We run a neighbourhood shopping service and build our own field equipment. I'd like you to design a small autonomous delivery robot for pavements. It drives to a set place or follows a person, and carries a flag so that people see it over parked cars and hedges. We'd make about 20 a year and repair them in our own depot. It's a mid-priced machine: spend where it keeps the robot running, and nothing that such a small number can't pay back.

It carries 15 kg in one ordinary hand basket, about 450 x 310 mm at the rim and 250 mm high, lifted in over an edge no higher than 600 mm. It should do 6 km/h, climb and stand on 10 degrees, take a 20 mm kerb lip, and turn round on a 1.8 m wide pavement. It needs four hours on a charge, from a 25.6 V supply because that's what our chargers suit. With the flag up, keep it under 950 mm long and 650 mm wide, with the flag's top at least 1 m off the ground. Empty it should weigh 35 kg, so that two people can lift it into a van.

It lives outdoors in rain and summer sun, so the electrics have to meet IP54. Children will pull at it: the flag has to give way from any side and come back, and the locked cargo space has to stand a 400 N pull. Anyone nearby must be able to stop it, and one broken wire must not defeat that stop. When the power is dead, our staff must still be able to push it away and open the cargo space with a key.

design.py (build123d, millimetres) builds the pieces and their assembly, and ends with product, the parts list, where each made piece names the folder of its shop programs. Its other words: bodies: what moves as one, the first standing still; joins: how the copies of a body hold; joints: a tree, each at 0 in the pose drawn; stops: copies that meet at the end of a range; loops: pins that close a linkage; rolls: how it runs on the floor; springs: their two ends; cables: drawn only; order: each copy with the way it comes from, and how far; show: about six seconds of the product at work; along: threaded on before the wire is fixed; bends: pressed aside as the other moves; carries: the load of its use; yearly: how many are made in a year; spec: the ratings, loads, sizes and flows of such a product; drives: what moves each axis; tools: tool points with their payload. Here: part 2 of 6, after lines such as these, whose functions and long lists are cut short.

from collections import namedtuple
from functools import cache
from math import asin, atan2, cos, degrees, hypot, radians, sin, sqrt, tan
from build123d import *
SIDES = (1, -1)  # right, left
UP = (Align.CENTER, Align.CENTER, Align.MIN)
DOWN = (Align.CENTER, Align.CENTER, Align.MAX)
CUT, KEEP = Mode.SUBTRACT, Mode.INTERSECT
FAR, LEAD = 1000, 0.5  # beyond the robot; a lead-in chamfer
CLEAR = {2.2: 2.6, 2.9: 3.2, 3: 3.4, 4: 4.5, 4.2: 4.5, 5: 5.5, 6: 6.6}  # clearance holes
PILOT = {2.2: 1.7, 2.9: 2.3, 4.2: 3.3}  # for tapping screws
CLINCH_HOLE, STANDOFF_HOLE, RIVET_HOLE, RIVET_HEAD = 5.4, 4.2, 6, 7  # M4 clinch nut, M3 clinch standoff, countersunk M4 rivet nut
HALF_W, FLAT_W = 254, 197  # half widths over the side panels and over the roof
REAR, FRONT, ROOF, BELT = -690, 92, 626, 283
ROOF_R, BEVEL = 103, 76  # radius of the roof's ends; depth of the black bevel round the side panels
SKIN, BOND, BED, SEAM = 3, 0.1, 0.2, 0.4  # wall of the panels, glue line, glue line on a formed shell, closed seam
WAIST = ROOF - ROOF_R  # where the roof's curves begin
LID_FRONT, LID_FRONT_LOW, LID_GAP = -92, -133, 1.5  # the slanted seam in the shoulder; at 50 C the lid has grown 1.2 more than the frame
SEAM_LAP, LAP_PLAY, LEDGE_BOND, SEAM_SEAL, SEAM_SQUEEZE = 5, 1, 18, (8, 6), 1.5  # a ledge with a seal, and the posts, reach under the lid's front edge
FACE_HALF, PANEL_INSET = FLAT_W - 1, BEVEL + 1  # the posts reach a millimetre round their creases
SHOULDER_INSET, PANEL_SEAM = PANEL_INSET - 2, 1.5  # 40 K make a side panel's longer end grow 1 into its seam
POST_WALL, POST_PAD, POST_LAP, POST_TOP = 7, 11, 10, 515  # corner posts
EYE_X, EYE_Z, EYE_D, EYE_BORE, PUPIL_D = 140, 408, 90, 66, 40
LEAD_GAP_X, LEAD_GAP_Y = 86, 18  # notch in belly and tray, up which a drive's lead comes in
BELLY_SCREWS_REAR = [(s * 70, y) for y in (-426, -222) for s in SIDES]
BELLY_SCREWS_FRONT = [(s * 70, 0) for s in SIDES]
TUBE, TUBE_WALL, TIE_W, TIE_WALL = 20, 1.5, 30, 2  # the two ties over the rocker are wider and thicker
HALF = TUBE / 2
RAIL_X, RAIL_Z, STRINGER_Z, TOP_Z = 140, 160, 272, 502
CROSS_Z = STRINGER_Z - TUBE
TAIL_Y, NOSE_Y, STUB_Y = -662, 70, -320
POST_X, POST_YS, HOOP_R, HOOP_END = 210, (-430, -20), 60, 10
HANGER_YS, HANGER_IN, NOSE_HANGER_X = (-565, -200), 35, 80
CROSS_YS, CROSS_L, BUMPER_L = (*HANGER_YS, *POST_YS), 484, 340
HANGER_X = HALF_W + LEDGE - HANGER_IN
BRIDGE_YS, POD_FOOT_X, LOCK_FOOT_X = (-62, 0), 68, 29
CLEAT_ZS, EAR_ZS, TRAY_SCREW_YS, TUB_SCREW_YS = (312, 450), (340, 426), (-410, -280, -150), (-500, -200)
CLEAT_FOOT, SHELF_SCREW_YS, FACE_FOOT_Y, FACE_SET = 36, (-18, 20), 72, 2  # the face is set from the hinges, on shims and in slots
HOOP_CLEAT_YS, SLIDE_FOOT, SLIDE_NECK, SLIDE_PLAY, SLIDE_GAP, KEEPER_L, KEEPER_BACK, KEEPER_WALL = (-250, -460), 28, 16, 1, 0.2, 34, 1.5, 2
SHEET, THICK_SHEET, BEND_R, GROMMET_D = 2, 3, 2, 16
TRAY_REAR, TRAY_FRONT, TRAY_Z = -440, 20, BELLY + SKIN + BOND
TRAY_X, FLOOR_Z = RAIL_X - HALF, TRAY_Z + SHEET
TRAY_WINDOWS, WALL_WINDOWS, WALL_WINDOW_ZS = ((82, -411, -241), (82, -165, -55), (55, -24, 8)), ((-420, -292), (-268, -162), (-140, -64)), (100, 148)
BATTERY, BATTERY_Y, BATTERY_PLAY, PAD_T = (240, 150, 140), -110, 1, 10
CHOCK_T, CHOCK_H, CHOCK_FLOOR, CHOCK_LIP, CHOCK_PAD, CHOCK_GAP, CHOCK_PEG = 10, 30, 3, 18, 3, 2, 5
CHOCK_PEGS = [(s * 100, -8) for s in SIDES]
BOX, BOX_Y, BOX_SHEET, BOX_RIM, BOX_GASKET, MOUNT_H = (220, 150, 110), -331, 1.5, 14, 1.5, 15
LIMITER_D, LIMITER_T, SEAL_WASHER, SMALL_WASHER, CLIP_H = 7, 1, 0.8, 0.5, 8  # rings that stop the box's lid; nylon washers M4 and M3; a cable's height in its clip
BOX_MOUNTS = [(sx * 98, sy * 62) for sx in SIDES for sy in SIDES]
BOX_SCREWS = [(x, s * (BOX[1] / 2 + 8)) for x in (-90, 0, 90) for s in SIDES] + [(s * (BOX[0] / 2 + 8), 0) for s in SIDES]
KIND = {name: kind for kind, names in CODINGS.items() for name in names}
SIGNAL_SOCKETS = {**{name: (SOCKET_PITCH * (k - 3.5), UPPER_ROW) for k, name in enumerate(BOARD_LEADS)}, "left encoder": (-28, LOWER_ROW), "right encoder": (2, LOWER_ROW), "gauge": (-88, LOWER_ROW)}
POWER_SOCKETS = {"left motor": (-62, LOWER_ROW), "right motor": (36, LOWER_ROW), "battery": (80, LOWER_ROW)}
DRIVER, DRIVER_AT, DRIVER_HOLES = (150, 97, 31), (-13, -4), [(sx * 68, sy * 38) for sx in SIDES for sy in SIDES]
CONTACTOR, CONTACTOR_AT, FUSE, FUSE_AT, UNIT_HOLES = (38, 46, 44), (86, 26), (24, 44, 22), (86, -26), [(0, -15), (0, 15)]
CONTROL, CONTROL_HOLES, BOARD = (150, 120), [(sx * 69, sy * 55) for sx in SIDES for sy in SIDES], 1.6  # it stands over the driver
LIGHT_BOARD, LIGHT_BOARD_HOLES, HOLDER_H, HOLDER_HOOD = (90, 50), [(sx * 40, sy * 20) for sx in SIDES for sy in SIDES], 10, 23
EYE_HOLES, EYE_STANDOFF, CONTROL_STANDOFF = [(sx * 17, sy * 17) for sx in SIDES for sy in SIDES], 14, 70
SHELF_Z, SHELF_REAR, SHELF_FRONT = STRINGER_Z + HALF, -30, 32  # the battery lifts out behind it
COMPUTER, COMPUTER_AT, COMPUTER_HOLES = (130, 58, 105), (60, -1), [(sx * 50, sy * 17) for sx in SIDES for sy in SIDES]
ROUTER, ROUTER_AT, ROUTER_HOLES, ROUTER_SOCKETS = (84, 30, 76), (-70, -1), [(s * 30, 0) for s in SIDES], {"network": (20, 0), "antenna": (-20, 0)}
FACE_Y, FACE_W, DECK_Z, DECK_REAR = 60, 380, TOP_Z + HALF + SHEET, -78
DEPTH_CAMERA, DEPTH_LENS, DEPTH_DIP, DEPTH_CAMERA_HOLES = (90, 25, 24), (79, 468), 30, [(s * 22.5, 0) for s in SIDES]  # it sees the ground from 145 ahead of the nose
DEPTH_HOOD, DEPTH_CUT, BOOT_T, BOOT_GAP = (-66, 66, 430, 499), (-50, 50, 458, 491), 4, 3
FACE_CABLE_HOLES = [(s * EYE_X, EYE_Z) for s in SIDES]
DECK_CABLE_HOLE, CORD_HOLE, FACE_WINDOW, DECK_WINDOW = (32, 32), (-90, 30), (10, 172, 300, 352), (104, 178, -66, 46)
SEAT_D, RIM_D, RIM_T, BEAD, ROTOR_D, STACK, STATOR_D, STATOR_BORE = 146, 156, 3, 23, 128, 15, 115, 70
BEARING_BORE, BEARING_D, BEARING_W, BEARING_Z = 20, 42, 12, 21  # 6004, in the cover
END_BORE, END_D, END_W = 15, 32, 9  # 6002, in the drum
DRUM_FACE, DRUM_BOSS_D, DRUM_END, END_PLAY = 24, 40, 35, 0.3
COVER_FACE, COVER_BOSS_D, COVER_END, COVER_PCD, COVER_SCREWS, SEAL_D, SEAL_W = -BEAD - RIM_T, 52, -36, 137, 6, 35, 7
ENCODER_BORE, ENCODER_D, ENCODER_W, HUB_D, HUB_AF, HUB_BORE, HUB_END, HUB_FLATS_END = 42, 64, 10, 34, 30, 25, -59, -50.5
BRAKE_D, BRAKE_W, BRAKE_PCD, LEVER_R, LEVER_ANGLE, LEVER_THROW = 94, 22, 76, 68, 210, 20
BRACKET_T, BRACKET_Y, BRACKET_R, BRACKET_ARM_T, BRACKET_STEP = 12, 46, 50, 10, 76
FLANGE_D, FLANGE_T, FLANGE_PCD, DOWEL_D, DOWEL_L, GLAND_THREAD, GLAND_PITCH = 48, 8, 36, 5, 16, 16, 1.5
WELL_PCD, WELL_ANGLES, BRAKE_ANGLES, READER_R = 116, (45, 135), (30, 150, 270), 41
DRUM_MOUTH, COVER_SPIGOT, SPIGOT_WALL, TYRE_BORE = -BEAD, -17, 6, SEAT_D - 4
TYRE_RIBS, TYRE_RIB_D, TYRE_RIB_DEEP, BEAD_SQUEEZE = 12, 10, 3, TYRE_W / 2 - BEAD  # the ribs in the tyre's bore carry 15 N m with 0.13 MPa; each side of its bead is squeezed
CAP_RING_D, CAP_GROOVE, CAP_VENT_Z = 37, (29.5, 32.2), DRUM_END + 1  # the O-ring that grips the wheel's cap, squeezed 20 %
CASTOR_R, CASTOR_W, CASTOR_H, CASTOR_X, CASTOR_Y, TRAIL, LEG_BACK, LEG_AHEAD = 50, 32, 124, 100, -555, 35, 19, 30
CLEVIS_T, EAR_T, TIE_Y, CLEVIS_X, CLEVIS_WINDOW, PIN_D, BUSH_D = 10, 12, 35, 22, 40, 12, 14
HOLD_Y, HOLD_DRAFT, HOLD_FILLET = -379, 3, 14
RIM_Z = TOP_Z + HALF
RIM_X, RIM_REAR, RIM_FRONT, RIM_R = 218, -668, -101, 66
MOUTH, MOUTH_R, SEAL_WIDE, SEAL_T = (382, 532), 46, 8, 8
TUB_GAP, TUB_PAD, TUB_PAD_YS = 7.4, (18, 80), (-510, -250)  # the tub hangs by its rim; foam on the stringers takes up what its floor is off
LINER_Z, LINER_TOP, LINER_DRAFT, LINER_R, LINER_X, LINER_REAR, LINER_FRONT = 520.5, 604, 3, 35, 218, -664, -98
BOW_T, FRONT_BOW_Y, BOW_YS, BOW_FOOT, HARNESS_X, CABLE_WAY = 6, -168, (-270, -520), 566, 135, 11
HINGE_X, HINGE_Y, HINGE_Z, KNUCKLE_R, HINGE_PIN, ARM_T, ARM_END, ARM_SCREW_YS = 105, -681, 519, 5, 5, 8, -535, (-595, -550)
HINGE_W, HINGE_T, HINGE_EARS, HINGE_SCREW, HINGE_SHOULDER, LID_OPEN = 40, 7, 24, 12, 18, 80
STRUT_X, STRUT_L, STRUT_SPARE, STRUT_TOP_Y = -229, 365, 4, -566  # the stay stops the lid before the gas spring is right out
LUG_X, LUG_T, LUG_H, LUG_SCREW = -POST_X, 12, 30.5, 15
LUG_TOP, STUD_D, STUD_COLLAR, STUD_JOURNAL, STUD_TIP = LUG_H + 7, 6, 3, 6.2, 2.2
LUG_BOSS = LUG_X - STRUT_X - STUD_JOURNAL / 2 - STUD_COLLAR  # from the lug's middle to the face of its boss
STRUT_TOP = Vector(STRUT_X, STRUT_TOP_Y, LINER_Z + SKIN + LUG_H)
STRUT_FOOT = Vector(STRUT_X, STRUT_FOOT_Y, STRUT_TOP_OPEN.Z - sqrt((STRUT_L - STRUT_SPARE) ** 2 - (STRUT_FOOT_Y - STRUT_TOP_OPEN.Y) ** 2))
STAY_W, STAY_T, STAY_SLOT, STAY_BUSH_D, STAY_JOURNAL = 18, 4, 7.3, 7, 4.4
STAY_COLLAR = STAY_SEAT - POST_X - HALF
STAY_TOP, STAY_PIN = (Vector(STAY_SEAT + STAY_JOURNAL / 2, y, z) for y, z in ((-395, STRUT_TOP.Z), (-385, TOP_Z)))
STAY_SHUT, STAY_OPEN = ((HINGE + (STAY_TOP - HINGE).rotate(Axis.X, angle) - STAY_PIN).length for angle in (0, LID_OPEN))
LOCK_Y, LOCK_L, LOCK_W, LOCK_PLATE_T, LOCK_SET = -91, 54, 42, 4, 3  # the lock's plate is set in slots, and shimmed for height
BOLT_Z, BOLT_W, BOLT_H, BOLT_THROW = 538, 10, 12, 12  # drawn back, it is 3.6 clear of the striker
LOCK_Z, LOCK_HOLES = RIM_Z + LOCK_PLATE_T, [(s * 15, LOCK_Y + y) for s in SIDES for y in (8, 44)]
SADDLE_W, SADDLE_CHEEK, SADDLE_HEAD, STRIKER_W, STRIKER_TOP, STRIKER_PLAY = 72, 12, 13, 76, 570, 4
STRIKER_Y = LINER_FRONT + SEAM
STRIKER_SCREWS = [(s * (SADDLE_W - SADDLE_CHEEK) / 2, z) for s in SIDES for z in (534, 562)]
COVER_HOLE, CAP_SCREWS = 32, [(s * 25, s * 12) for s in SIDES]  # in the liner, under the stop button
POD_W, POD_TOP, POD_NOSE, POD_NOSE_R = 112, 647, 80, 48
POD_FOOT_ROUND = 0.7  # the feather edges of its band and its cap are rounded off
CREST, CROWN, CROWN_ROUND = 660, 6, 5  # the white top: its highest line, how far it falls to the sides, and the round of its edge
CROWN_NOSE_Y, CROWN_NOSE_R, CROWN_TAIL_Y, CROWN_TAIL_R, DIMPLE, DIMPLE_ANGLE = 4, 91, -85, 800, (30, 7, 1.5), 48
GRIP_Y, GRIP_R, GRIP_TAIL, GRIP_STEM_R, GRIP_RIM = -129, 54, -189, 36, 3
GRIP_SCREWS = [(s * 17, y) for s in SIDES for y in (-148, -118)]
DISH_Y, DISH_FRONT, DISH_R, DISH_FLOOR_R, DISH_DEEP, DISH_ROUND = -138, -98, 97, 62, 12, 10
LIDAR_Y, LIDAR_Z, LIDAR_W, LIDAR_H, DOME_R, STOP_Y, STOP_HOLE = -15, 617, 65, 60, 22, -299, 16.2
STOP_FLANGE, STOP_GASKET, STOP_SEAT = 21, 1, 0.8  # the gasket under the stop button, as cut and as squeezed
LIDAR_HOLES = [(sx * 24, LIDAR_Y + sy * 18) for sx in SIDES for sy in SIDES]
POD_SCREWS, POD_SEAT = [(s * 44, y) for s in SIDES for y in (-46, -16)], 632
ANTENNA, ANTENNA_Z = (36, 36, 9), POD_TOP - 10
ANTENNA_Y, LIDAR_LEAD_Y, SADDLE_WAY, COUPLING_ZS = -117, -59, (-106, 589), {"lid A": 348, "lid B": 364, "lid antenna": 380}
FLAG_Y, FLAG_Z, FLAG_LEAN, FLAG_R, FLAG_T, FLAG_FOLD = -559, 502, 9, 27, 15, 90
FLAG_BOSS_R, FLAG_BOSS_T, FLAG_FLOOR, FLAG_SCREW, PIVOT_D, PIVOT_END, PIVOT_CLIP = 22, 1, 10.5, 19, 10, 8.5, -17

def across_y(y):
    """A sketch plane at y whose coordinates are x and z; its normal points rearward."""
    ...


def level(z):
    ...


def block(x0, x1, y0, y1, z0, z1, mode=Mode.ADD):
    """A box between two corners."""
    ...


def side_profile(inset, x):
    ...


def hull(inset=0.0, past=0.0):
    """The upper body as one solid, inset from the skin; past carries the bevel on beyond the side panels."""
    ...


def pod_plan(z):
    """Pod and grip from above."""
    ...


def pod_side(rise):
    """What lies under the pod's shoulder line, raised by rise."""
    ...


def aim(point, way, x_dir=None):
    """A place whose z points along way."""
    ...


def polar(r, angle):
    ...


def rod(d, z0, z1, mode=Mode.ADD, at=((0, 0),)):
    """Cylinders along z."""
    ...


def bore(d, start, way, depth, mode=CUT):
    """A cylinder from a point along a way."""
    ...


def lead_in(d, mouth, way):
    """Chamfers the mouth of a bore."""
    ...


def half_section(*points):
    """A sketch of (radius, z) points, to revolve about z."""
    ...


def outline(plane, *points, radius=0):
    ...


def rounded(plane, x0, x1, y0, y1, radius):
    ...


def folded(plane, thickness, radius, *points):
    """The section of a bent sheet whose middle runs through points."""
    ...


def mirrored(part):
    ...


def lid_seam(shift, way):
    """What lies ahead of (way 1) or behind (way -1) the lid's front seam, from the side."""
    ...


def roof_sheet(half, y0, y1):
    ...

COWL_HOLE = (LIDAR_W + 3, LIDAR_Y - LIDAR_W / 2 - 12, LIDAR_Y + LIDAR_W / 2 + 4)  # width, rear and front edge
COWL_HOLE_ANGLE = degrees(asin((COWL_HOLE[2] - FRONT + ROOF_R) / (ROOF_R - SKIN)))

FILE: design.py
def make_cowl():
    wide, rear, _ = COWL_HOLE
    y, z = polar(2 * ROOF_R, 90 - COWL_HOLE_ANGLE)
    with BuildPart() as cowl:
        add(roof_sheet(FACE_HALF - SEAM, LID_FRONT + LID_GAP / 2, FAR))
        extrude(outline(Plane.YZ, (rear, WAIST), (FRONT - ROOF_R, WAIST), (FRONT - ROOF_R + y, WAIST + z), (rear, WAIST + z)), amount=wide / 2, both=True, mode=CUT)
        rod(11, WAIST, FAR, CUT, POD_SCREWS)
    return cowl.part


LEDGE_HALF, LEDGE_REAR, LEDGE_Z = FLAT_W - POST_LAP - SEAM, LID_FRONT - SEAM_LAP, ROOF - SKIN - SEAM_SEAL[1] + SEAM_SQUEEZE


def make_seam_ledge():
    """Bonded under the cowl, from post to post; it holds a seal against both sides of the roof's seam"""
    low, high, knee = LEDGE_Z - SHEET / 2, ROOF - SKIN - BOND - SHEET / 2, LEDGE_REAR + SEAM_SEAL[0] + BEND_R
    top = knee + high - low
    with BuildPart() as ledge:
        extrude(folded(Plane.YZ, SHEET, BEND_R, (LEDGE_REAR, low), (knee, low), (top, high), (top + LEDGE_BOND, high)), amount=LEDGE_HALF, both=True)
    return ledge.part


def make_seam_seal():
    with BuildPart() as seal:
        Box(2 * LEDGE_HALF, *SEAM_SEAL, align=UP)
        fillet(seal.edges().filter_by(Axis.X).group_by(Axis.Z)[-1], SEAM_SQUEEZE)
    return seal.part


# ---------------------------------------------------------------- lid

@cache
def dish(sink=0.0):
    """The finger dish under the grip, sunk by sink."""
    slope = (DISH_R - DISH_FLOOR_R) / DISH_DEEP
    knee = DISH_FLOOR_R + sink * (hypot(1, slope) - slope)
    with BuildPart() as bowl:
        revolve(half_section((0, ROOF - DISH_DEEP - sink), (knee, ROOF - DISH_DEEP - sink), (knee + slope * (DISH_DEEP + sink + 1), ROOF + 1), (0, ROOF + 1)))
        front = DISH_FRONT - DISH_Y + sink * sqrt(2)
        extrude(outline(Plane.YZ, (front + 20, ROOF + 20), (front - 20, ROOF - 20), (2 * DISH_R, ROOF - 20), (2 * DISH_R, ROOF + 20)), amount=FAR, both=True, mode=CUT)
    return Pos(0, DISH_Y) * bowl.part


def roof_form(inset):
    with BuildPart() as form:
        extrude(side_profile(inset, 0), amount=FLAT_W + 20, both=True)
        add(dish(inset), mode=CUT)
        fillet(form.edges().filter_by(Axis.X).sort_by_distance((0, DISH_FRONT, ROOF))[0], DISH_ROUND - inset)
    return form.part


def make_roof():
    """One skin from the tail light over the rear curve to the seam at the pod."""
    with BuildPart() as roof:
        add(roof_form(0))
        add(roof_form(SKIN), mode=CUT)
        block(BED - FLAT_W, FLAT_W - BED, -FAR, LID_FRONT - LID_GAP / 2, WAIST, FAR, KEEP)
        rod(STOP_HOLE, WAIST, FAR, CUT, [(0, STOP_Y)])
        rod(CLEAR[4.2], WAIST, FAR, CUT, GRIP_SCREWS)
        rod(CABLE_WAY, WAIST, FAR, CUT, [(0, ANTENNA_Y)])
    return roof.part


def make_right_shoulder():
    with BuildPart() as shoulder:
        add(hull())
        add(hull(SKIN, 8), mode=CUT)
        block(FLAT_W, FAR, -FAR, 0, WAIST, FAR, KEEP)
        extrude(side_profile(SHOULDER_INSET, 0), amount=FAR, mode=CUT)
        extrude(lid_seam(-LID_GAP / 2, 1), amount=FAR, both=True, mode=CUT)
    return shoulder.part


def make_left_shoulder():
    return mirrored(make_right_shoulder())


def mouth_outline(grow, z):
    return rounded(level(z), -MOUTH[0] / 2 - grow, MOUTH[0] / 2 + grow, HOLD_Y - MOUTH[1] / 2 - grow, HOLD_Y + MOUTH[1] / 2 + grow, MOUTH_R + grow)


@cache
def liner_form(out):
    """The room under the lid, grown by out."""
    with BuildPart() as form:
        extrude(mouth_outline(out, LINER_Z), amount=LINER_TOP - SKIN + out - LINER_Z, taper=LINER_DRAFT)
        fillet(form.edges().group_by(Axis.Z)[-1], LINER_R - SKIN + out)
    return form.part


LID_LUGS = [(LUG_X, STRUT_TOP_Y), (POST_X, STAY_TOP.Y)]  # of the gas spring, and of the stay; the basket comes in from the left, where a stay would bar its way
LINER_HOLES = [(x, y + s * LUG_SCREW) for x, y in LID_LUGS for s in SIDES]
ARM_SCREWS = [(s * HINGE_X, y) for s in SIDES for y in ARM_SCREW_YS]


def make_lid_liner():
    with BuildPart() as liner:
        add(liner_form(SKIN))
        extrude(rounded(level(LINER_Z), -LINER_X, LINER_X, LINER_REAR, LINER_FRONT, RIM_R), amount=SKIN)
        add(liner_form(0), mode=CUT)
        rod(CLEAR[4], 0, FAR, CUT, LINER_HOLES + ARM_SCREWS)
        rod(COVER_HOLE, 0, FAR, CUT, [(0, STOP_Y)])
        rod(CLEAR[3], 0, FAR, CUT, shifted(CAP_SCREWS, 0, STOP_Y))
    return liner.part


def bow(y, foot=BOW_FOOT, reach=226):
    """A rib across the lid, between its liner and its skin."""
    with BuildPart() as rib:
        add(hull(SKIN + BOND))
        add(liner_form(SKIN + BOND), mode=CUT)
        block(-FAR, FAR, y - BOW_T / 2, y + BOW_T / 2, foot, FAR, KEEP)
        for s in SIDES:
            block(s * reach, s * FAR, -FAR, FAR, 0, FAR, CUT)
        block(HARNESS_X - 7, HARNESS_X + 7, -FAR, FAR, WAIST, LINER_TOP + CABLE_WAY, CUT)  # the leads' plugs pass it
    return rib.part


def make_lid_bow():
    return bow(BOW_YS[0])


def bow_on_lugs(y):
    """A bow whose feet sit astride a lug on each side."""
    with BuildPart() as rib:
        add(bow(y, STRUT_TOP.Z - 10, POST_X + LUG_BOSS - 0.4))
        for s in SIDES:
            block(s * (POST_X - LUG_T / 2 - BOND), s * (POST_X + LUG_T / 2 + BOND), -FAR, FAR, 0, LINER_Z + SKIN + LUG_TOP, CUT)
            block(s * POST_X, s * FAR, -FAR, FAR, 0, STRUT_TOP.Z + 6, CUT)
    return rib.part


def make_stay_bow():
    """Bonded to the stay's lug on the right, it carries its pull into the skins; on the left it ends like a plain bow."""
    with BuildPart() as rib:
        add(bow_on_lugs(STAY_TOP.Y))
        block(-FAR, 0, -FAR, FAR, 0, BOW_FOOT, CUT)
    return rib.part


def make_strut_rib():
    """Takes the gas spring's push off the liner's flange."""
    with BuildPart() as rib:
        add(bow_on_lugs(STRUT_TOP_Y))
        block(-HINGE_X - ARM_T / 2 - BOND, FAR, -FAR, FAR, 0, FAR, CUT)
    return rib.part


def make_lid_stay():
    """Hangs from the lid by its eye and slides on a bush of the frame; the far end of its slot stops the lid."""
    end = STAY_OPEN - (STAY_SLOT - STAY_BUSH_D) / 2
    with BuildPart() as stay:
        with BuildSketch():
            SlotArc(Edge.make_line((0, 0), (end + 3, 0)), STAY_W)
            SlotArc(Edge.make_line((STAY_SHUT - 8, 0), (end, 0)), STAY_SLOT, mode=CUT)
            Circle(STUD_D / 2 + 0.15, mode=CUT)
        extrude(amount=STAY_T / 2, both=True)
    return stay.part


STAY_BUSH = [(STAY_BUSH_D / 2 - 0.3, 0), (STAY_BUSH_D / 2, 0.3), (STAY_BUSH_D / 2, STAY_JOURNAL), (6, STAY_JOURNAL), (6, STAY_JOURNAL + STAY_COLLAR)]


def make_stay_bush():
    with BuildPart() as bush:
        revolve(half_section((CLEAR[4] / 2, 0), *STAY_BUSH, (CLEAR[4] / 2, STAY_BUSH[-1][1])))
    return bush.part


def make_front_bow():
    floor = ROOF - DISH_DEEP - SKIN - BOND
    with BuildPart() as rib:
        add(bow(FRONT_BOW_Y))
        extrude(outline(across_y(FRONT_BOW_Y), (-DISH_R - 2, ROOF - SKIN), (-DISH_FLOOR_R - 1.5, floor), (DISH_FLOOR_R + 1.5, floor), (DISH_R + 2, ROOF - SKIN)), amount=BOW_T, both=True, mode=CUT)
    return rib.part


def make_hinge_arm():
    """Follows the rear curve from the hinge pin up and over the liner; x = 0 is its middle."""
    flange = LINER_Z + SKIN + BOND
    with BuildPart() as arm:
        extrude(side_profile(SKIN + BOND, 0), amount=ARM_T / 2, both=True)
        block(-FAR, FAR, -FAR, ARM_END, flange, FAR, KEEP)
        add(liner_form(SKIN), mode=CUT)
        block(-FAR, FAR, HOLD_Y - MOUTH[1] / 2 - SKIN - 4, 0, 0, flange + 4, CUT)
        with BuildSketch(Plane.YZ):
            with Locations((HINGE_Y, HINGE_Z)):
                Circle(KNUCKLE_R)
            Polygon((HINGE_Y - KNUCKLE_R, HINGE_Z), (HINGE_Y + KNUCKLE_R, HINGE_Z), (HINGE_Y + 2 * KNUCKLE_R, flange), (HINGE_Y - KNUCKLE_R, flange), align=None)
        extrude(amount=ARM_T / 2, both=True)
        bore(HINGE_PIN + 0.1, (-ARM_T, HINGE_Y, HINGE_Z), (1, 0, 0), 2 * ARM_T)
        for s in SIDES:
            lead_in(HINGE_PIN + 0.1, (s * ARM_T / 2, HINGE_Y, HINGE_Z), (-s, 0, 0))
        rod(4, LINER_TOP - 1, LINER_TOP + 12, CUT, [(0, y) for y in ARM_SCREW_YS])
    return arm.part


HINGE_FACE, HINGE_TOP = TAIL_Y - HALF - HINGE_Y, TOP_Z + HALF - HINGE_Z + 1
HINGE_GAPS = [(-HINGE_W, -HINGE_EARS / 2), (-ARM_T / 2 - 0.3, ARM_T / 2 + 0.3), (HINGE_EARS / 2, HINGE_W)]  # beside and between the ears


def hinge_bracket(side):
    """On the hoop's rear face; the origin is on the hinge's axis. A shoulder screw is the pin: it slips through the outer ear, and is screwed into the inner one."""
    face, top, mouth = HINGE_FACE, HINGE_TOP, (side * HINGE_EARS / 2, 0, 0)
    with BuildPart() as bracket:
        with BuildSketch(Plane.YZ) as profile:
            Circle(KNUCKLE_R)
            Polygon((face - HINGE_T, 0), (face - HINGE_T, top - TUBE), (face, top - TUBE), (face, 0), (face - KNUCKLE_R, KNUCKLE_R), (0, KNUCKLE_R), align=None)
            fillet(profile.vertices().sort_by_distance((face - HINGE_T, -KNUCKLE_R))[0], 4.5)
        extrude(amount=HINGE_W / 2, both=True)
        for x0, x1 in HINGE_GAPS:
            block(x0, x1, -FAR, FAR, top, FAR, CUT)
        bore(4, mouth, (-side, 0, 0), HINGE_EARS)
        bore(HINGE_PIN, mouth, (-side, 0, 0), HINGE_SHOULDER + LEAD)
        lead_in(HINGE_PIN, mouth, (-side, 0, 0))
        for s in SIDES:
            bore(5, (s * HINGE_SCREW, face, TOP_Z - HINGE_Z), (0, -1, 0), HINGE_T)
    return bracket.part


def make_hinge_bracket():
    return hinge_bracket(1)


def make_left_hinge_bracket():
    return hinge_bracket(-1)


def make_strut_lug():
    """Stands on y = 0 and carries a stud for the gas spring or a stay, along z."""
    foot = LUG_SCREW + 6
    with BuildPart() as lug:
        extrude(outline(level(-LUG_T / 2), (-foot, 0), (foot, 0), (foot, 16), (6, LUG_TOP), (-6, LUG_TOP), (-foot, 16)), amount=LUG_T, dir=(0, 0, 1))
        rod(12, 0, LUG_BOSS, at=[(0, LUG_H)])
        rod(5, LUG_BOSS - 13, LUG_BOSS, CUT, [(0, LUG_H)])
        for s in SIDES:
            bore(4, (s * LUG_SCREW, 0, 0), (0, 1, 0), 13)
    return lug.part


SADDLE_TOP = ROOF - DISH_DEEP - SKIN - BOND


def make_lock_saddle():
    """Fills the lid's nose between liner, dish and front bow. The grip is screwed to its head and the striker to its cheeks, so a pull goes straight from one to the other"""
    half, inner = SADDLE_W / 2, SADDLE_W / 2 - SADDLE_CHEEK
    with BuildPart() as saddle:
        block(-half, half, FRONT_BOW_Y + BOW_T / 2 + BOND, STRIKER_Y, LINER_Z + SKIN + BED, SADDLE_TOP)
        block(-inner, inner, -FAR, FAR, 0, SADDLE_TOP - SADDLE_HEAD, CUT)
        add(liner_form(SKIN + BED), mode=CUT)
        bore(SKIN, (-half, HOLD_Y + MOUTH[1] / 2 + SKIN, LINER_Z + SKIN), (1, 0, 0), SADDLE_W)  # clears the liner's inside corner
        rod(CLEAR[4.2], 0, FAR, CUT, GRIP_SCREWS)
        rod(HEAD_HOLE, 0, SADDLE_TOP - SKIN, CUT, GRIP_SCREWS)
        rod(CABLE_WAY, 0, FAR, CUT, [(0, ANTENNA_Y)])
        bore(CABLE_WAY, (inner, *SADDLE_WAY), (1, 0, 0), SADDLE_CHEEK)
        for x, z in STRIKER_SCREWS:
            bore(PILOT[4.2], (x, STRIKER_Y, z), (0, -1, 0), 20)
    return saddle.part


def make_striker():
    with BuildPart() as striker:
        with BuildSketch(across_y(STRIKER_Y)):
            with Locations((0, (LINER_Z + STRIKER_TOP) / 2)):
                RectangleRounded(STRIKER_W, STRIKER_TOP - LINER_Z, 4)
            with Locations((0, BOLT_Z - BOLT_H / 2 - 0.2)):
                RectangleRounded(BOLT_W + 2 * STRIKER_PLAY, BOLT_H + STRIKER_PLAY, 1, align=(Align.CENTER, Align.MIN), mode=CUT)
            with Locations(*STRIKER_SCREWS):
                Circle(CLEAR[4.2] / 2, mode=CUT)
        extrude(amount=-SHEET)
    return striker.part


LOCK_FEET = [(s * LOCK_FOOT_X, y) for s in SIDES for y in BRIDGE_YS]
LOCK_PLATE = (-LOCK_FOOT_X - 8, LOCK_FOOT_X + 8, LOCK_Y, BRIDGE_YS[1] + HALF)


def make_lock_plate():
    """Carries the lock across both bridges: 400 N on the bolt put 320 N on each rear screw, and 80 MPa in the plate"""
    with BuildPart() as plate:
        with BuildSketch(level(RIM_Z)):
            add(rounded(Plane.XY, *LOCK_PLATE, 5))
            with Locations(*LOCK_FEET):
                SlotCenterToCenter(2 * LOCK_SET, CLEAR[4], rotation=90, mode=CUT)
            with Locations(*LOCK_HOLES):
                Circle(CLEAR[4] / 2, mode=CUT)
        extrude(amount=LOCK_PLATE_T)
    return plate.part


def make_stop_cover():
    """Screwed to the liner over the stop button's contacts; it comes off to reach the button's nut."""
    with BuildPart() as cover:
        revolve(half_section((0, -14), (20, -14), (21, -2), (33, -2), (33, 0), (19, 0), (18, -12), (0, -12)))
        rod(CLEAR[2.9], -2, 0, CUT, CAP_SCREWS)
        rod(VENT, -14, -12, CUT)  # lets dew out
    return cover.part


def make_stop_gasket():
    with BuildPart() as gasket:
        add(ring(16, STOP_FLANGE, 0, STOP_GASKET))
    return gasket.part


def make_cover_boss():
    """Bonded on the liner, for a screw of the stop cover"""
    with BuildPart() as boss:
        add(ring(PILOT[2.9], 10, 0, 10))
    return boss.part


@cache
def tub_form(out):
    """The room of the hold, grown by out."""
    floor = STRINGER_Z + HALF + TUB_GAP + SKIN
    with BuildPart() as form:
        extrude(mouth_outline(out, RIM_Z + SKIN), amount=floor - out - RIM_Z - SKIN, taper=HOLD_DRAFT)
        fillet(form.edges().group_by(Axis.Z)[0], HOLD_FILLET + out)
    return form.part


TUB_SCREWS = [(s * POST_X, y) for s in SIDES for y in TUB_SCREW_YS]


def make_tub():
    with BuildPart() as tub:
        add(tub_form(SKIN))
        extrude(rounded(level(RIM_Z), -RIM_X, RIM_X, RIM_REAR, RIM_FRONT, RIM_R), amount=SKIN)
        fillet(tub.faces().filter_by(Plane.XY).sort_by(Axis.Z)[1].inner_wires()[0].edges(), 1.5)
        add(tub_form(0), mode=CUT)
        rod(CLEAR[5], RIM_Z, FAR, CUT, TUB_SCREWS)
    return tub.part


def make_tub_pad():
    with BuildPart() as pad:
        Box(*TUB_PAD, PAD_T, align=UP)
    return pad.part


def make_lid_seal():
    with BuildPart() as seal:
        extrude(mouth_outline(2 + SEAL_WIDE, RIM_Z + SKIN), amount=SEAL_T)
        extrude(mouth_outline(2, RIM_Z + SKIN), amount=SEAL_T, mode=CUT)
        fillet(seal.edges().group_by(Axis.Z)[-1], 3.5)
    return seal.part


# ---------------------------------------------------------------- pod and grip

def rim_of(faces):
    """The edges round a patch of faces."""
    return [edge for face in faces for edge in face.edges() if sum(edge in other.edges() for other in faces) == 1]


def grip_side(gap, z):
    """What lifts with the lid, from above, grown by gap."""
    with BuildSketch(level(z)) as side:
        with Locations((0, LID_FRONT - LID_GAP / 2 + gap)):
            Rectangle(2 * POD_W, 2 * POD_W, align=(Align.CENTER, Align.MAX))
        with Locations((0, GRIP_Y)):
            Circle(GRIP_R + gap)
    return side.sketch


def make_pod_base():
    """The black band: it stands on the cowl, and its round nose runs down the cowl's curve."""
    with BuildPart() as pod:
        extrude(pod_plan(WAIST), amount=POD_TOP - WAIST)
        extrude(pod_side(0), amount=POD_W, both=True, mode=KEEP)
        extrude(side_profile(-BOND, 0), amount=POD_W, both=True, mode=CUT)
        fillet(rim_of([face for face in pod.faces() if face.normal_at().Z < -0.3]), POD_FOOT_ROUND)
        block(-FAR, FAR, -FAR, LID_FRONT + LID_GAP / 2, 0, FAR, CUT)
        extrude(grip_side(LID_GAP, POD_TOP - GRIP_RIM - LID_GAP), amount=2 * GRIP_RIM, mode=CUT)
        block(-LIDAR_W / 2 - 1, LIDAR_W / 2 + 1, COWL_HOLE[1], LIDAR_Y + LIDAR_W / 2 + 1, 0, FAR, CUT)
        rod(10, LIDAR_Z, ROOF + 1, at=POD_SCREWS)
        rod(CLEAR[4], 0, FAR, CUT, POD_SCREWS)
        rod(13, POD_SEAT, FAR, CUT, POD_SCREWS)  # the cap, on a sealant that peels, covers the screws
    return pod.part


def crown_section(y):
    half, foot = POD_W / 2 + 1, CREST - 60
    with BuildSketch(across_y(y)) as section:
        with BuildLine():
            ThreePointArc((-half, CREST - CROWN), (0, CREST), (half, CREST - CROWN))
            Polyline((half, CREST - CROWN), (half, foot), (-half, foot), (-half, CREST - CROWN))
        make_face()
    return section.sketch

@cache
def pod_crown():
    """The white top of pod and grip as one solid: crowned across, curved down at nose and tail, and rounded all along its edge."""
    with BuildPart() as crown:
        extrude(crown_section(CROWN_NOSE_Y), amount=CROWN_NOSE_Y - CROWN_TAIL_Y, dir=(0, -1, 0))
        revolve(crown_section(CROWN_NOSE_Y), Axis((0, CROWN_NOSE_Y, CREST - CROWN_NOSE_R), (-1, 0, 0)), 80)
        revolve(crown_section(CROWN_TAIL_Y), Axis((0, CROWN_TAIL_Y, CREST - CROWN_TAIL_R), (1, 0, 0)), 12)
        extrude(pod_plan(WAIST), amount=ROOF, mode=KEEP)
        fillet(rim_of([face for face in crown.faces() if face.normal_at().Z > 0.3]), CROWN_ROUND)
        extrude(pod_side(BOND), amount=POD_W, both=True, mode=CUT)
        fillet(rim_of([face for face in crown.faces() if face.normal_at().Z < -0.3]), POD_FOOT_ROUND)
    return crown.part


def make_pod_cap():
    length, width, deep = DIMPLE
    with BuildPart() as cap:
        add(pod_crown())
        extrude(grip_side(LID_GAP, ROOF), amount=CREST, mode=CUT)
        rod(2 * DOME_R + 6, 0, FAR, CUT, [(0, LIDAR_Y)])
        extrude(Pos(0, CROWN_NOSE_Y, CREST - CROWN_NOSE_R) * Rot(-DIMPLE_ANGLE, 0, 0) * Pos(0, 0, CROWN_NOSE_R - deep) * slot_face(length, width), amount=2 * deep, mode=CUT)  # the dimple in its nose
    return cap.part


def slot_face(length, width):
    with BuildSketch() as slot:
        SlotOverall(length, width)
    return slot.sketch


def make_grip():
    front, well = LID_FRONT - LID_GAP / 2, ANTENNA[0] / 2 + 1
    with BuildPart() as grip:
        block(-POD_W / 2, POD_W / 2, front - 20, front, ROOF - DISH_DEEP, POD_TOP)
        rod(2 * GRIP_STEM_R, ROOF - DISH_DEEP, POD_TOP, at=[(0, GRIP_Y)])
        add(Pos(0, -BOND, BOND) * roof_form(-BED), mode=CUT)  # it is bedded in sealant
        bore(SKIN, (-POD_W / 2, DISH_FRONT - DISH_DEEP, ROOF - DISH_DEEP), (1, 0, 0), POD_W)  # clears the dish's inside corner
        extrude(pod_plan(POD_TOP - GRIP_RIM) & grip_side(0, POD_TOP - GRIP_RIM), amount=GRIP_RIM)
        block(-well, well, ANTENNA_Y - well, ANTENNA_Y + well, ANTENNA_Z, FAR, CUT)  # for the satellite antenna
        rod(CABLE_WAY, 0, FAR, CUT, [(0, ANTENNA_Y)])
        rod(PILOT[4.2], 0, ANTENNA_Z - 5, CUT, GRIP_SCREWS)
    return grip.part


def make_grip_plate():
    """Carries the crown of the pod's cap on, and rounds it off at the rear."""
    with BuildPart() as plate:
        add(pod_crown())
        extrude(grip_side(0, ROOF), amount=CREST, mode=KEEP)
    return plate.part


# ---------------------------------------------------------------- frame
# A tube: its axis, its two ends along it, and its holes: (place, from which side, diameter in the near wall, in the far wall).
# Bolts pass a welded sleeve; what is taken off for service has rivet nuts; a tapping screw's head goes in through the near wall and bears on the far one.

VENT, SLEEVE_D, SLEEVE_WALL, HEAD_HOLE = 3, 15, 4, 9
SLEEVED, SUNK, NUTTED = (SLEEVE_D, SLEEVE_D), (HEAD_HOLE, CLEAR[4.2]), (RIVET_HOLE, 0)
WAYS = {sign + name: Vector(way) * (1 if sign == "+" else -1) for sign in "+-" for name, way in (("X", (1, 0, 0)), ("Y", (0, 1, 0)), ("Z", (0, 0, 1)))}
BASE_RAIL = ("Y", TAIL_Y + HALF, NOSE_Y - HALF, [(y, "-X", *NUTTED) for y in TRAY_SCREW_YS] + [(s * BRACKET_Y, "+X", *SLEEVED) for s in SIDES]
             + [(CASTOR_Y + s * TIE_Y, "-X", VENT, 0) for s in SIDES])  # the rocker ties vent into the rails while they are welded
STRINGER = ("Y", TAIL_Y + HALF, NOSE_Y + HALF, [(y, "+Z", *NUTTED) for y in (*SHELF_SCREW_YS, FACE_FOOT_Y)] + [(s * BRACKET_Y, "+X", *SLEEVED) for s in SIDES])
BUMPER = ("X", -BUMPER_L / 2, BUMPER_L / 2, [])
CROSS_MEMBER = ("X", -CROSS_L / 2, CROSS_L / 2, [(s * HANGER_X, "+Z", *SUNK) for s in SIDES] + [(0, "+Z", *NUTTED)])
ROCKER_TIE = ("X", HALF - RAIL_X, RAIL_X - HALF, [(s * CLEVIS_X, "+Z", *SLEEVED) for s in SIDES], TIE_W, TIE_WALL)
NOSE_TIE = ("X", HALF - RAIL_X, RAIL_X - HALF, [(s * NOSE_HANGER_X, "+Z", *SUNK) for s in SIDES])
STUB_POST = ("Z", RAIL_Z + HALF, STRINGER_Z - HALF, [((RAIL_Z + STRINGER_Z) / 2, "+Y", VENT, 0)])
TAIL_POST = ("Z", RAIL_Z + HALF, TOP_Z - HALF, [(z, "+Y", *SUNK) for z in CLEAT_ZS])
MID_POST = ("Z", CROSS_Z + HALF, TOP_Z - HALF, [(z, "+X", *SUNK) for z in CLEAT_ZS[:1]] + [(STRUT_FOOT.Z + s * LUG_SCREW, "+Y", *SUNK) for s in SIDES])
RIGHT_NOSE_POST, LEFT_NOSE_POST = (("Z", CROSS_Z + HALF, TOP_Z - HALF, [(z, inner, *SUNK) for z in CLEAT_ZS] + [(z, "-Y", *SUNK) for z in EAR_ZS]) for inner in ("-X", "+X"))
# The bridges are drilled after welding, in a jig that sits on the hinges' seats: so pod and lock meet the lid wherever the weld has pulled the frame.
BRIDGE = ("X", HALF - POST_X, POST_X - HALF, [(s * x, "+Z", *NUTTED) for s in SIDES for x in (POD_FOOT_X, LOCK_FOOT_X)])


def wall_pair(middle, side, near, far):
    """The holes across a tube at a point of its axis, each as (mouth, way in, diameter, depth)."""
    out = WAYS[side]
    if near == far:
        return [(middle + out * HALF, -out, near, TUBE)]
    return [(middle + out * s * HALF, out * -s, d, TUBE_WALL) for s, d in ((1, near), (-1, far)) if d]


def tube_holes(axis, holes):
    return [hole for at, *sizes in holes for hole in wall_pair(WAYS["+" + axis] * at, *sizes)]


def wall_hole(mouth, way, d, depth):
    bore(d, mouth, way, depth)
    if d == RIVET_HOLE:
        with Locations(aim(mouth, way)):
            Cone(RIVET_HEAD / 2, d / 2, (RIVET_HEAD - d) / 2, align=UP, mode=CUT)


def tube(axis, start, end, holes, width=TUBE, wall=TUBE_WALL):
    with BuildPart() as length:
        with BuildSketch(Plane(WAYS["+" + axis] * start, WAYS["+X" if axis != "X" else "+Y"], WAYS["+" + axis])):
            Rectangle(width, TUBE)
            Rectangle(width - 2 * wall, TUBE - 2 * wall, mode=CUT)
        extrude(amount=end - start)
        for hole in tube_holes(axis, holes):
            wall_hole(*hole)
    return length.part


def make_base_rail():
    return tube(*BASE_RAIL)


def make_stringer():
    return tube(*STRINGER)


def make_bumper_beam():
    return tube(*BUMPER)


def make_cross_member():
    return tube(*CROSS_MEMBER)


def make_rocker_tie():
    return tube(*ROCKER_TIE)


def make_nose_tie():
    return tube(*NOSE_TIE)


def make_stub_post():
    return tube(*STUB_POST)


def make_tail_post():
    return tube(*TAIL_POST)


def make_mid_post():
    return tube(*MID_POST)


def make_right_nose_post():
    return tube(*RIGHT_NOSE_POST)


def make_left_nose_post():
    return tube(*LEFT_NOSE_POST)


def make_bridge():
    return tube(*BRIDGE)


HINGE_SCREW_XS = [s * HINGE_X + k * HINGE_SCREW for s in SIDES for k in SIDES]
HOOP_HOLES = [hole for x, y, *sizes in ([(x, y, "+Z", *NUTTED) for x, y in TUB_SCREWS] + [(x, TAIL_Y, "+Y", *SLEEVED) for x in HINGE_SCREW_XS] + [(POST_X, FLAG_Y + s * FLAG_SCREW, "-X", HEAD_HOLE, CLEAR[5]) for s in SIDES]
                                           + [(POST_X, STAY_PIN.Y, "+X", *NUTTED)] + [(s * POST_X, y, side, *SUNK) for s, side in zip(SIDES, ("-X", "+X")) for y in HOOP_CLEAT_YS]
                                           + [(POST_X, y, "-X", VENT, 0) for y in BRIDGE_YS])  # the bridges vent into the hoop while they are welded
              for hole in wall_pair(Vector(x, y, 0), *sizes)]


def make_sleeve():
    with BuildPart() as sleeve:
        rod(SLEEVE_D, -HALF, HALF)
        rod(SLEEVE_D - 2 * SLEEVE_WALL, -HALF, HALF, CUT)
    return sleeve.part


def make_hoop():
    """The rail round the top of the hold."""
    line = [(POST_X, HOOP_END), (POST_X, TAIL_Y), (-POST_X, TAIL_Y), (-POST_X, HOOP_END)]
    bore_w = TUBE - 2 * TUBE_WALL
    with BuildPart() as hoop:
        extrude(folded(Plane.XY, TUBE, HOOP_R - TUBE / 2, *line), amount=TUBE / 2, both=True)
        extrude(folded(Plane.XY, bore_w, HOOP_R - bore_w / 2, *line), amount=bore_w / 2, both=True, mode=CUT)
        for hole in HOOP_HOLES:
            wall_hole(*hole)
    return hoop.part


# ---------------------------------------------------------------- trays and brackets of sheet

def shifted(points, x, y):
    return [(px + x, py + y) for px, py in points]


CHOCKS = [Pos(0, BATTERY_Y + s * (BATTERY[1] / 2 + CHOCK_GAP), FLOOR_Z) * Rot(0, 0, 90 - 90 * s) for s in SIDES]


def make_floor_tray():
    x, z, top = TRAY_X - SHEET / 2, TRAY_Z + SHEET / 2, RAIL_Z + HALF
    with BuildPart() as tray:
        extrude(folded(across_y(TRAY_FRONT), SHEET, BEND_R, (-x, top), (-x, z), (x, z), (x, top)), amount=TRAY_FRONT - TRAY_REAR, dir=(0, -1, 0))
        for d, y in [(CLEAR[4.2], y) for y in TRAY_SCREW_YS] + [(CLEAR[6], -BRACKET_Y)]:
            bore(d, (-RAIL_X, y, RAIL_Z), (1, 0, 0), 2 * RAIL_X)
        for s in SIDES:
            block(s * LEAD_GAP_X, s * FAR, -LEAD_GAP_Y, FAR, 0, FAR, CUT)
        rod(CLINCH_HOLE, 0, FAR, CUT, BELLY_SCREWS_REAR + BELLY_SCREWS_FRONT)
        rod(4, 0, FAR, CUT, shifted(BOX_MOUNTS, 0, BOX_Y))
        rod(CHOCK_PEG + 0.4, 0, FAR, CUT, [tuple((chock * Pos(*peg)).position)[:2] for chock in CHOCKS for peg in CHOCK_PEGS])
        for half, *ends in TRAY_WINDOWS:
            extrude(rounded(level(TRAY_Z), -half, half, *ends, 15), amount=SHEET, mode=CUT)
        for ends in WALL_WINDOWS:
            extrude(rounded(Plane.YZ, *ends, *WALL_WINDOW_ZS, 15), amount=RAIL_X, both=True, mode=CUT)
    return tray.part


BAR_Y, BAR_LOW, BAR_HOOK, BAR_PAD_Y = HANGER_YS[1], CROSS_Z - HALF - THICK_SHEET, 12, -102


def make_battery_bar():
    """Its tip slides under the front cross member, and one screw holds it on the rear one."""
    high, low, step = CROSS_Z + HALF + THICK_SHEET / 2, BAR_LOW + THICK_SHEET / 2, BAR_Y + 30
    with BuildPart() as bar:
        extrude(folded(Plane.YZ, THICK_SHEET, THICK_SHEET, (BAR_Y - HALF, high), (step, high), (step, low), (POST_YS[1] - HALF + BAR_HOOK, low)), amount=18, both=True)
        rod(CLEAR[4.2], 0, FAR, CUT, [(0, BAR_Y)])
    return bar.part


def make_battery_pad():
    with BuildPart() as pad:
        Box(34, 110, PAD_T, align=DOWN)
    return pad.part


def make_battery_chock():
    """A cradle for one end of the battery, pegged and bonded to the tray; y = 0 is the face that carries its pad."""
    half, cheek = TRAY_X - SHEET - 0.5, BATTERY[0] / 2 + BATTERY_PLAY
    with BuildPart() as chock:
        block(-half, half, -CHOCK_LIP, CHOCK_T, 0, CHOCK_H)
        chamfer(chock.edges().filter_by(Axis.Y).group_by(Axis.Z)[0], BEND_R)
        extrude(outline(Plane.XZ, (-cheek, CHOCK_FLOOR), (cheek, CHOCK_FLOOR), (cheek, CHOCK_H - 6), (cheek + 3, CHOCK_H), (-cheek - 3, CHOCK_H), (-cheek, CHOCK_H - 6)), amount=CHOCK_LIP, dir=(0, -1, 0), mode=CUT)
        rod(CHOCK_PEG, 0.2 - SHEET, 0, at=CHOCK_PEGS)
    return chock.part


def make_chock_pad():
    """Squeezed by a third, it takes up the battery's play fore and aft."""
    with BuildPart() as pad:
        Box(200, 20, CHOCK_PAD, align=UP)
    return pad.part


def make_electronics_box():
    """A pan with a rim on each wall; four bonded corners close it."""
    t = BOX_SHEET
    x, y, z, knee = BOX[0] / 2 - t / 2, BOX[1] / 2 - t / 2, BOX[2] - t / 2, 1.5 * t
    with BuildPart() as box:
        for plane, half, wide in ((Plane.XZ, x, y - knee - 0.5), (Plane.YZ, y, x - knee - 0.5)):
            rim = half + t / 2 + BOX_RIM
            extrude(folded(plane, t, t, (-rim, z), (-half, z), (-half, t / 2), (half, t / 2), (half, z), (rim, z)), amount=wide, both=True)
        rod(CLEAR[4], 0, t, CUT, BOX_MOUNTS + shifted(DRIVER_HOLES, *DRIVER_AT) + shifted(UNIT_HOLES, *CONTACTOR_AT) + shifted(UNIT_HOLES, *FUSE_AT))
        rod(CLEAR[3], 0, t, CUT, shifted(CONTROL_HOLES, *DRIVER_AT))
        rod(CLINCH_HOLE, z - t, z + t, CUT, BOX_SCREWS)
        for name, (sx, sz) in (SIGNAL_SOCKETS | POWER_SOCKETS).items():
            bore(KIND[name].panel + 0.3, (sx, t - y, sz), (0, -1, 0), 2 * t)
    return box.part


def make_box_corner():
    """Covers the slit between two walls, and carries the rim round the corner; the origin is at the box's outer corner, on its underside."""
    notch, top, wall = BOND - 2 * BOX_SHEET - 0.5, BOX[2], 2
    with BuildPart() as corner:
        block(-11, wall, -11, wall, -wall, top - 4)
        block(notch, BOX_RIM, notch, BOX_RIM, top - 6, top)
        extrude(rounded(level(-wall), -50, BOX_RIM, -50, BOX_RIM, 16), amount=top + wall, mode=KEEP)
        block(-FAR, BOND, -FAR, BOND, -BOND, top - 6, CUT)
        for x, y in ((notch, BOND), (BOND, notch)):
            block(-FAR, x, -FAR, y, 0, FAR, CUT)
        rod(19, -wall, 0, CUT, [(-12.5, -12.5)])  # room for the rubber mount
    return corner.part


def box_top(thickness, hole):
    with BuildPart() as plate:
        with BuildSketch():
            RectangleRounded(BOX[0] + 2 * BOX_RIM, BOX[1] + 2 * BOX_RIM, 16)
            with Locations(*BOX_SCREWS):
                Circle(hole / 2, mode=CUT)
        extrude(amount=thickness)
    return plate.part


def make_box_lid():
    return box_top(BOX_SHEET, CLEAR[4])


def make_box_gasket():
    with BuildPart() as gasket:
        add(box_top(BOX_GASKET, LIMITER_D + 0.2))
        with BuildSketch():
            RectangleRounded(BOX[0], BOX[1], 4)
        extrude(amount=BOX_GASKET, mode=CUT)
    return gasket.part


SHELF_SCREWS = [(s * RAIL_X, y) for s in SIDES for y in SHELF_SCREW_YS]
SHELF_UNIT_SCREWS = shifted(COMPUTER_HOLES, *COMPUTER_AT) + shifted(ROUTER_HOLES, *ROUTER_AT)


def make_computer_shelf():
    with BuildPart() as shelf:
        extrude(rounded(Plane.XY, -RAIL_X - HALF, RAIL_X + HALF, SHELF_REAR, SHELF_FRONT, 5), amount=THICK_SHEET)
        rod(CLEAR[4], 0, THICK_SHEET, CUT, SHELF_SCREWS + SHELF_UNIT_SCREWS)
    return shelf.part


POD_FEET = [(s * POD_FOOT_X, y) for s in SIDES for y in BRIDGE_YS]
EYE_POSTS = [(s * EYE_X + x, EYE_Z + z) for s in SIDES for x, z in EYE_HOLES]


def make_face_plate():
    y, foot, deck = FACE_Y - SHEET / 2, SHELF_Z + SHEET / 2, DECK_Z - SHEET / 2
    holes = [(STANDOFF_HOLE, p) for p in EYE_POSTS] + [(GROMMET_D, p) for p in FACE_CABLE_HOLES]
    with BuildPart() as plate:
        extrude(folded(Plane.YZ, SHEET, BEND_R, (NOSE_Y + HALF, foot), (y, foot), (y, deck), (DECK_REAR, deck)), amount=FACE_W / 2, both=True)
        for d, (x, z) in holes:
            bore(d, (x, FACE_Y, z), (0, -1, 0), SHEET)
        with BuildSketch(level(SHELF_Z)):
            with Locations(*[(s * RAIL_X, FACE_FOOT_Y) for s in SIDES]):
                SlotCenterToCenter(2 * FACE_SET, CLEAR[5], rotation=90)
        extrude(amount=SHEET, mode=CUT)
        rod(CLEAR[4], TOP_Z, FAR, CUT, POD_FEET)
        x0, x1, y0, y1 = LOCK_PLATE
        extrude(rounded(level(DECK_Z), x0 - 2, x1 + 2, 2 * y0, y1 + LOCK_SET + 1, 5), amount=-SHEET, mode=CUT)
        for s in SIDES:
            extrude(rounded(across_y(FACE_Y), *sorted(s * x for x in FACE_WINDOW[:2]), *FACE_WINDOW[2:], 12), amount=SHEET, dir=(0, -1, 0), mode=CUT)
            extrude(rounded(level(DECK_Z), *sorted(s * x for x in DECK_WINDOW[:2]), *DECK_WINDOW[2:], 12), amount=-SHEET, mode=CUT)
        extrude(rounded(across_y(FACE_Y), *DEPTH_CUT, 1), amount=SHEET, dir=(0, -1, 0), mode=CUT)
        rod(GROMMET_D, TOP_Z, FAR, CUT, [DECK_CABLE_HOLE, CORD_HOLE])
    return plate.part


DEPTH_PLACE = aim((0, *DEPTH_LENS), (0, *polar(1, -DEPTH_DIP)), (-1, 0, 0)) * Pos(0, 0, -DEPTH_CAMERA[2])
HOOD_MOUTH = FRONT - SKIN - BOOT_GAP


def depth_hood(inset, y):
    x0, x1, z0, z1 = DEPTH_HOOD
    return rounded(across_y(y), x0 + inset, x1 - inset, z0 + inset, z1 - inset, 8 - inset)


def make_camera_mount():
    """Tilts the depth camera down, and hoods it up to the window against the light of the eyes."""
    wide, high, deep = DEPTH_CAMERA
    with BuildPart() as mount:
        with Locations(DEPTH_PLACE * Pos(0, 0, -SKIN)):
            Box(wide + 8, high + 8, deep, align=UP)
        extrude(depth_hood(0, FACE_Y + BOND), amount=HOOD_MOUTH - FACE_Y - BOND, dir=(0, 1, 0))
        extrude(depth_hood(SKIN, FACE_Y + SKIN), amount=FRONT, dir=(0, 1, 0), mode=CUT)
        with Locations(DEPTH_PLACE):
            Box(wide + 1, high + 1, deep, align=UP, mode=CUT)
            rod(CLEAR[3], -SKIN, 0, CUT, DEPTH_CAMERA_HOLES)
            rod(GROMMET_D, -SKIN, 0, CUT)
    return mount.part


def make_camera_boot():
    with BuildPart() as boot:
        extrude(depth_hood(-1, HOOD_MOUTH), amount=BOOT_T, dir=(0, 1, 0))
        extrude(depth_hood(SKIN + 1, HOOD_MOUTH), amount=BOOT_T, dir=(0, 1, 0), mode=CUT)
    return boot.part


def make_pod_bracket():
    x, foot, top = POD_W / 2 + 1, DECK_Z + SHEET / 2, LIDAR_Z - SHEET / 2
    with BuildPart() as bracket:
        extrude(folded(across_y(BRIDGE_YS[1] + 12), SHEET, BEND_R, (-POD_FOOT_X - 10, foot), (-x, foot), (-x, top), (x, top), (x, foot), (POD_FOOT_X + 10, foot)), amount=BRIDGE_YS[1] - BRIDGE_YS[0] + 22, dir=(0, -1, 0))
        rod(CLEAR[4], 0, FAR, CUT, POD_FEET)
        rod(CLINCH_HOLE, 0, FAR, CUT, POD_SCREWS)
        rod(CLEAR[3], 0, FAR, CUT, LIDAR_HOLES)
        rod(GROMMET_D, 0, FAR, CUT, [(0, LIDAR_LEAD_Y)])
    return bracket.part


def make_board_holder():
    """Its hood keeps drips off the board and its plugs; y is up."""
    x, y = LIGHT_BOARD[0] / 2 + 2, LIGHT_BOARD[1] / 2 + 2
    with BuildPart() as holder:
        with BuildSketch():
            RectangleRounded(2 * x, 2 * y, 3)
            RectangleRounded(LIGHT_BOARD[0] - 22, LIGHT_BOARD[1] - 22, 4, mode=CUT)
        extrude(amount=2)
        extrude(folded(Plane.XY, 1.6, 2, (-x, 3 - y), (-x, y), (x, y), (x, 3 - y)), amount=HOLDER_HOOD, dir=(0, 0, 1))
        rod(7, 0, HOLDER_H, at=LIGHT_BOARD_HOLES)
        rod(PILOT[2.9], 0, HOLDER_H, CUT, LIGHT_BOARD_HOLES)
    return holder.part


def board(size, holes):
    with BuildPart() as bare:
        with BuildSketch():
            Rectangle(*size)
            with Locations(*holes):
                Circle(1.6, mode=CUT)
        extrude(amount=BOARD)
    return bare.part


def make_control_board():
    return board(CONTROL, CONTROL_HOLES)


def make_light_board():
    return board(LIGHT_BOARD, LIGHT_BOARD_HOLES)


def make_eye_board():
    with BuildPart() as bare:
        rod(EYE_D, 0, BOARD)
        rod(3.2, 0, BOARD, CUT, EYE_HOLES)
    return bare.part


# ---------------------------------------------------------------- drive wheels

COVER_HOLES = [polar(COVER_PCD / 2, 360 * k / COVER_SCREWS) for k in range(COVER_SCREWS)]
BRAKE_HOLES = [polar(BRAKE_PCD / 2, a) for a in BRAKE_ANGLES]
WELL_HOLES = [polar(WELL_PCD / 2, a) for a in WELL_ANGLES]
FLANGE_HOLES, DOWEL_AT = [polar(FLANGE_PCD / 2, 45 + 90 * k) for k in range(4)], (0, -FLANGE_PCD / 2)
BEARING_END, AXLE_TIP = BEARING_Z + BEARING_W, BEARING_Z + END_W
BEARING_SEAT, END_SEAT, DRUM_RELIEF = (BEARING_D - 0.02) / 2, (END_D - 0.02) / 2, 26  # the seats are N7: the outer rings turn
DRUM_SEAT = [(SEAT_D / 2 - 1, DRUM_MOUTH), (SEAT_D / 2, DRUM_MOUTH + 1)]
DRUM_FRONT = [(DRUM_BOSS_D / 2 - 1, DRUM_END), (DRUM_BOSS_D / 2, DRUM_END - 1), (DRUM_BOSS_D / 2, DRUM_FACE), (ROTOR_D / 2, DRUM_FACE), (ROTOR_D / 2, BEAD), (SEAT_D / 2 - 1, BEAD), (SEAT_D / 2, BEAD - 1)]
DRUM_INSIDE = [(ROTOR_D / 2 + 0.7, DRUM_MOUTH), (ROTOR_D / 2, DRUM_MOUTH + 1.2), (ROTOR_D / 2, STACK), (ROTOR_D / 2 - 3, STACK), (ROTOR_D / 2 - 3, BEARING_Z), (END_SEAT + LEAD, BEARING_Z),
               (END_SEAT, BEARING_Z + LEAD), (END_SEAT, AXLE_TIP), (DRUM_RELIEF / 2, AXLE_TIP), (DRUM_RELIEF / 2, AXLE_TIP + 1), (0, AXLE_TIP + 1)]


def tyre_ribs(seat):
    """The middles of the round ribs in the tyre's bore, and of their grooves, which pass between the screws."""
    return [polar((seat + TYRE_RIB_D) / 2 - TYRE_RIB_DEEP, 360 * (k + 0.5) / TYRE_RIBS) for k in range(TYRE_RIBS)]


def make_hub_drum():
    """Carries the tyre outside, keyed in grooves, and the magnet ring inside"""
    with BuildPart() as drum:
        revolve(half_section(*DRUM_SEAT, *reversed(DRUM_FRONT), (0, DRUM_END), *reversed(DRUM_INSIDE)))
        add(ring(CAP_RING_D, DRUM_BOSS_D, *CAP_GROOVE), mode=CUT)
        rod(TYRE_RIB_D, -BEAD, BEAD, CUT, tyre_ribs(SEAT_D))
        for s in SIDES:
            rod(4, s * BEAD, s * (BEAD - 12), CUT, COVER_HOLES)
    return drum.part


def make_rim_ring():
    """Clamps the tyre's bead against the cover. With the cap and this ring off, the tyre slides off outward, and the motor stays shut and on the robot"""
    with BuildPart() as rim:
        add(ring(ROTOR_D + 0.3, RIM_D, BEAD, BEAD + RIM_T))
        rod(CLEAR[4], 0, FAR, CUT, COVER_HOLES)
    return rim.part


ENCODER_Z, SEAL_Z = COVER_END - ENCODER_W, -BEARING_END - 1 - SEAL_W
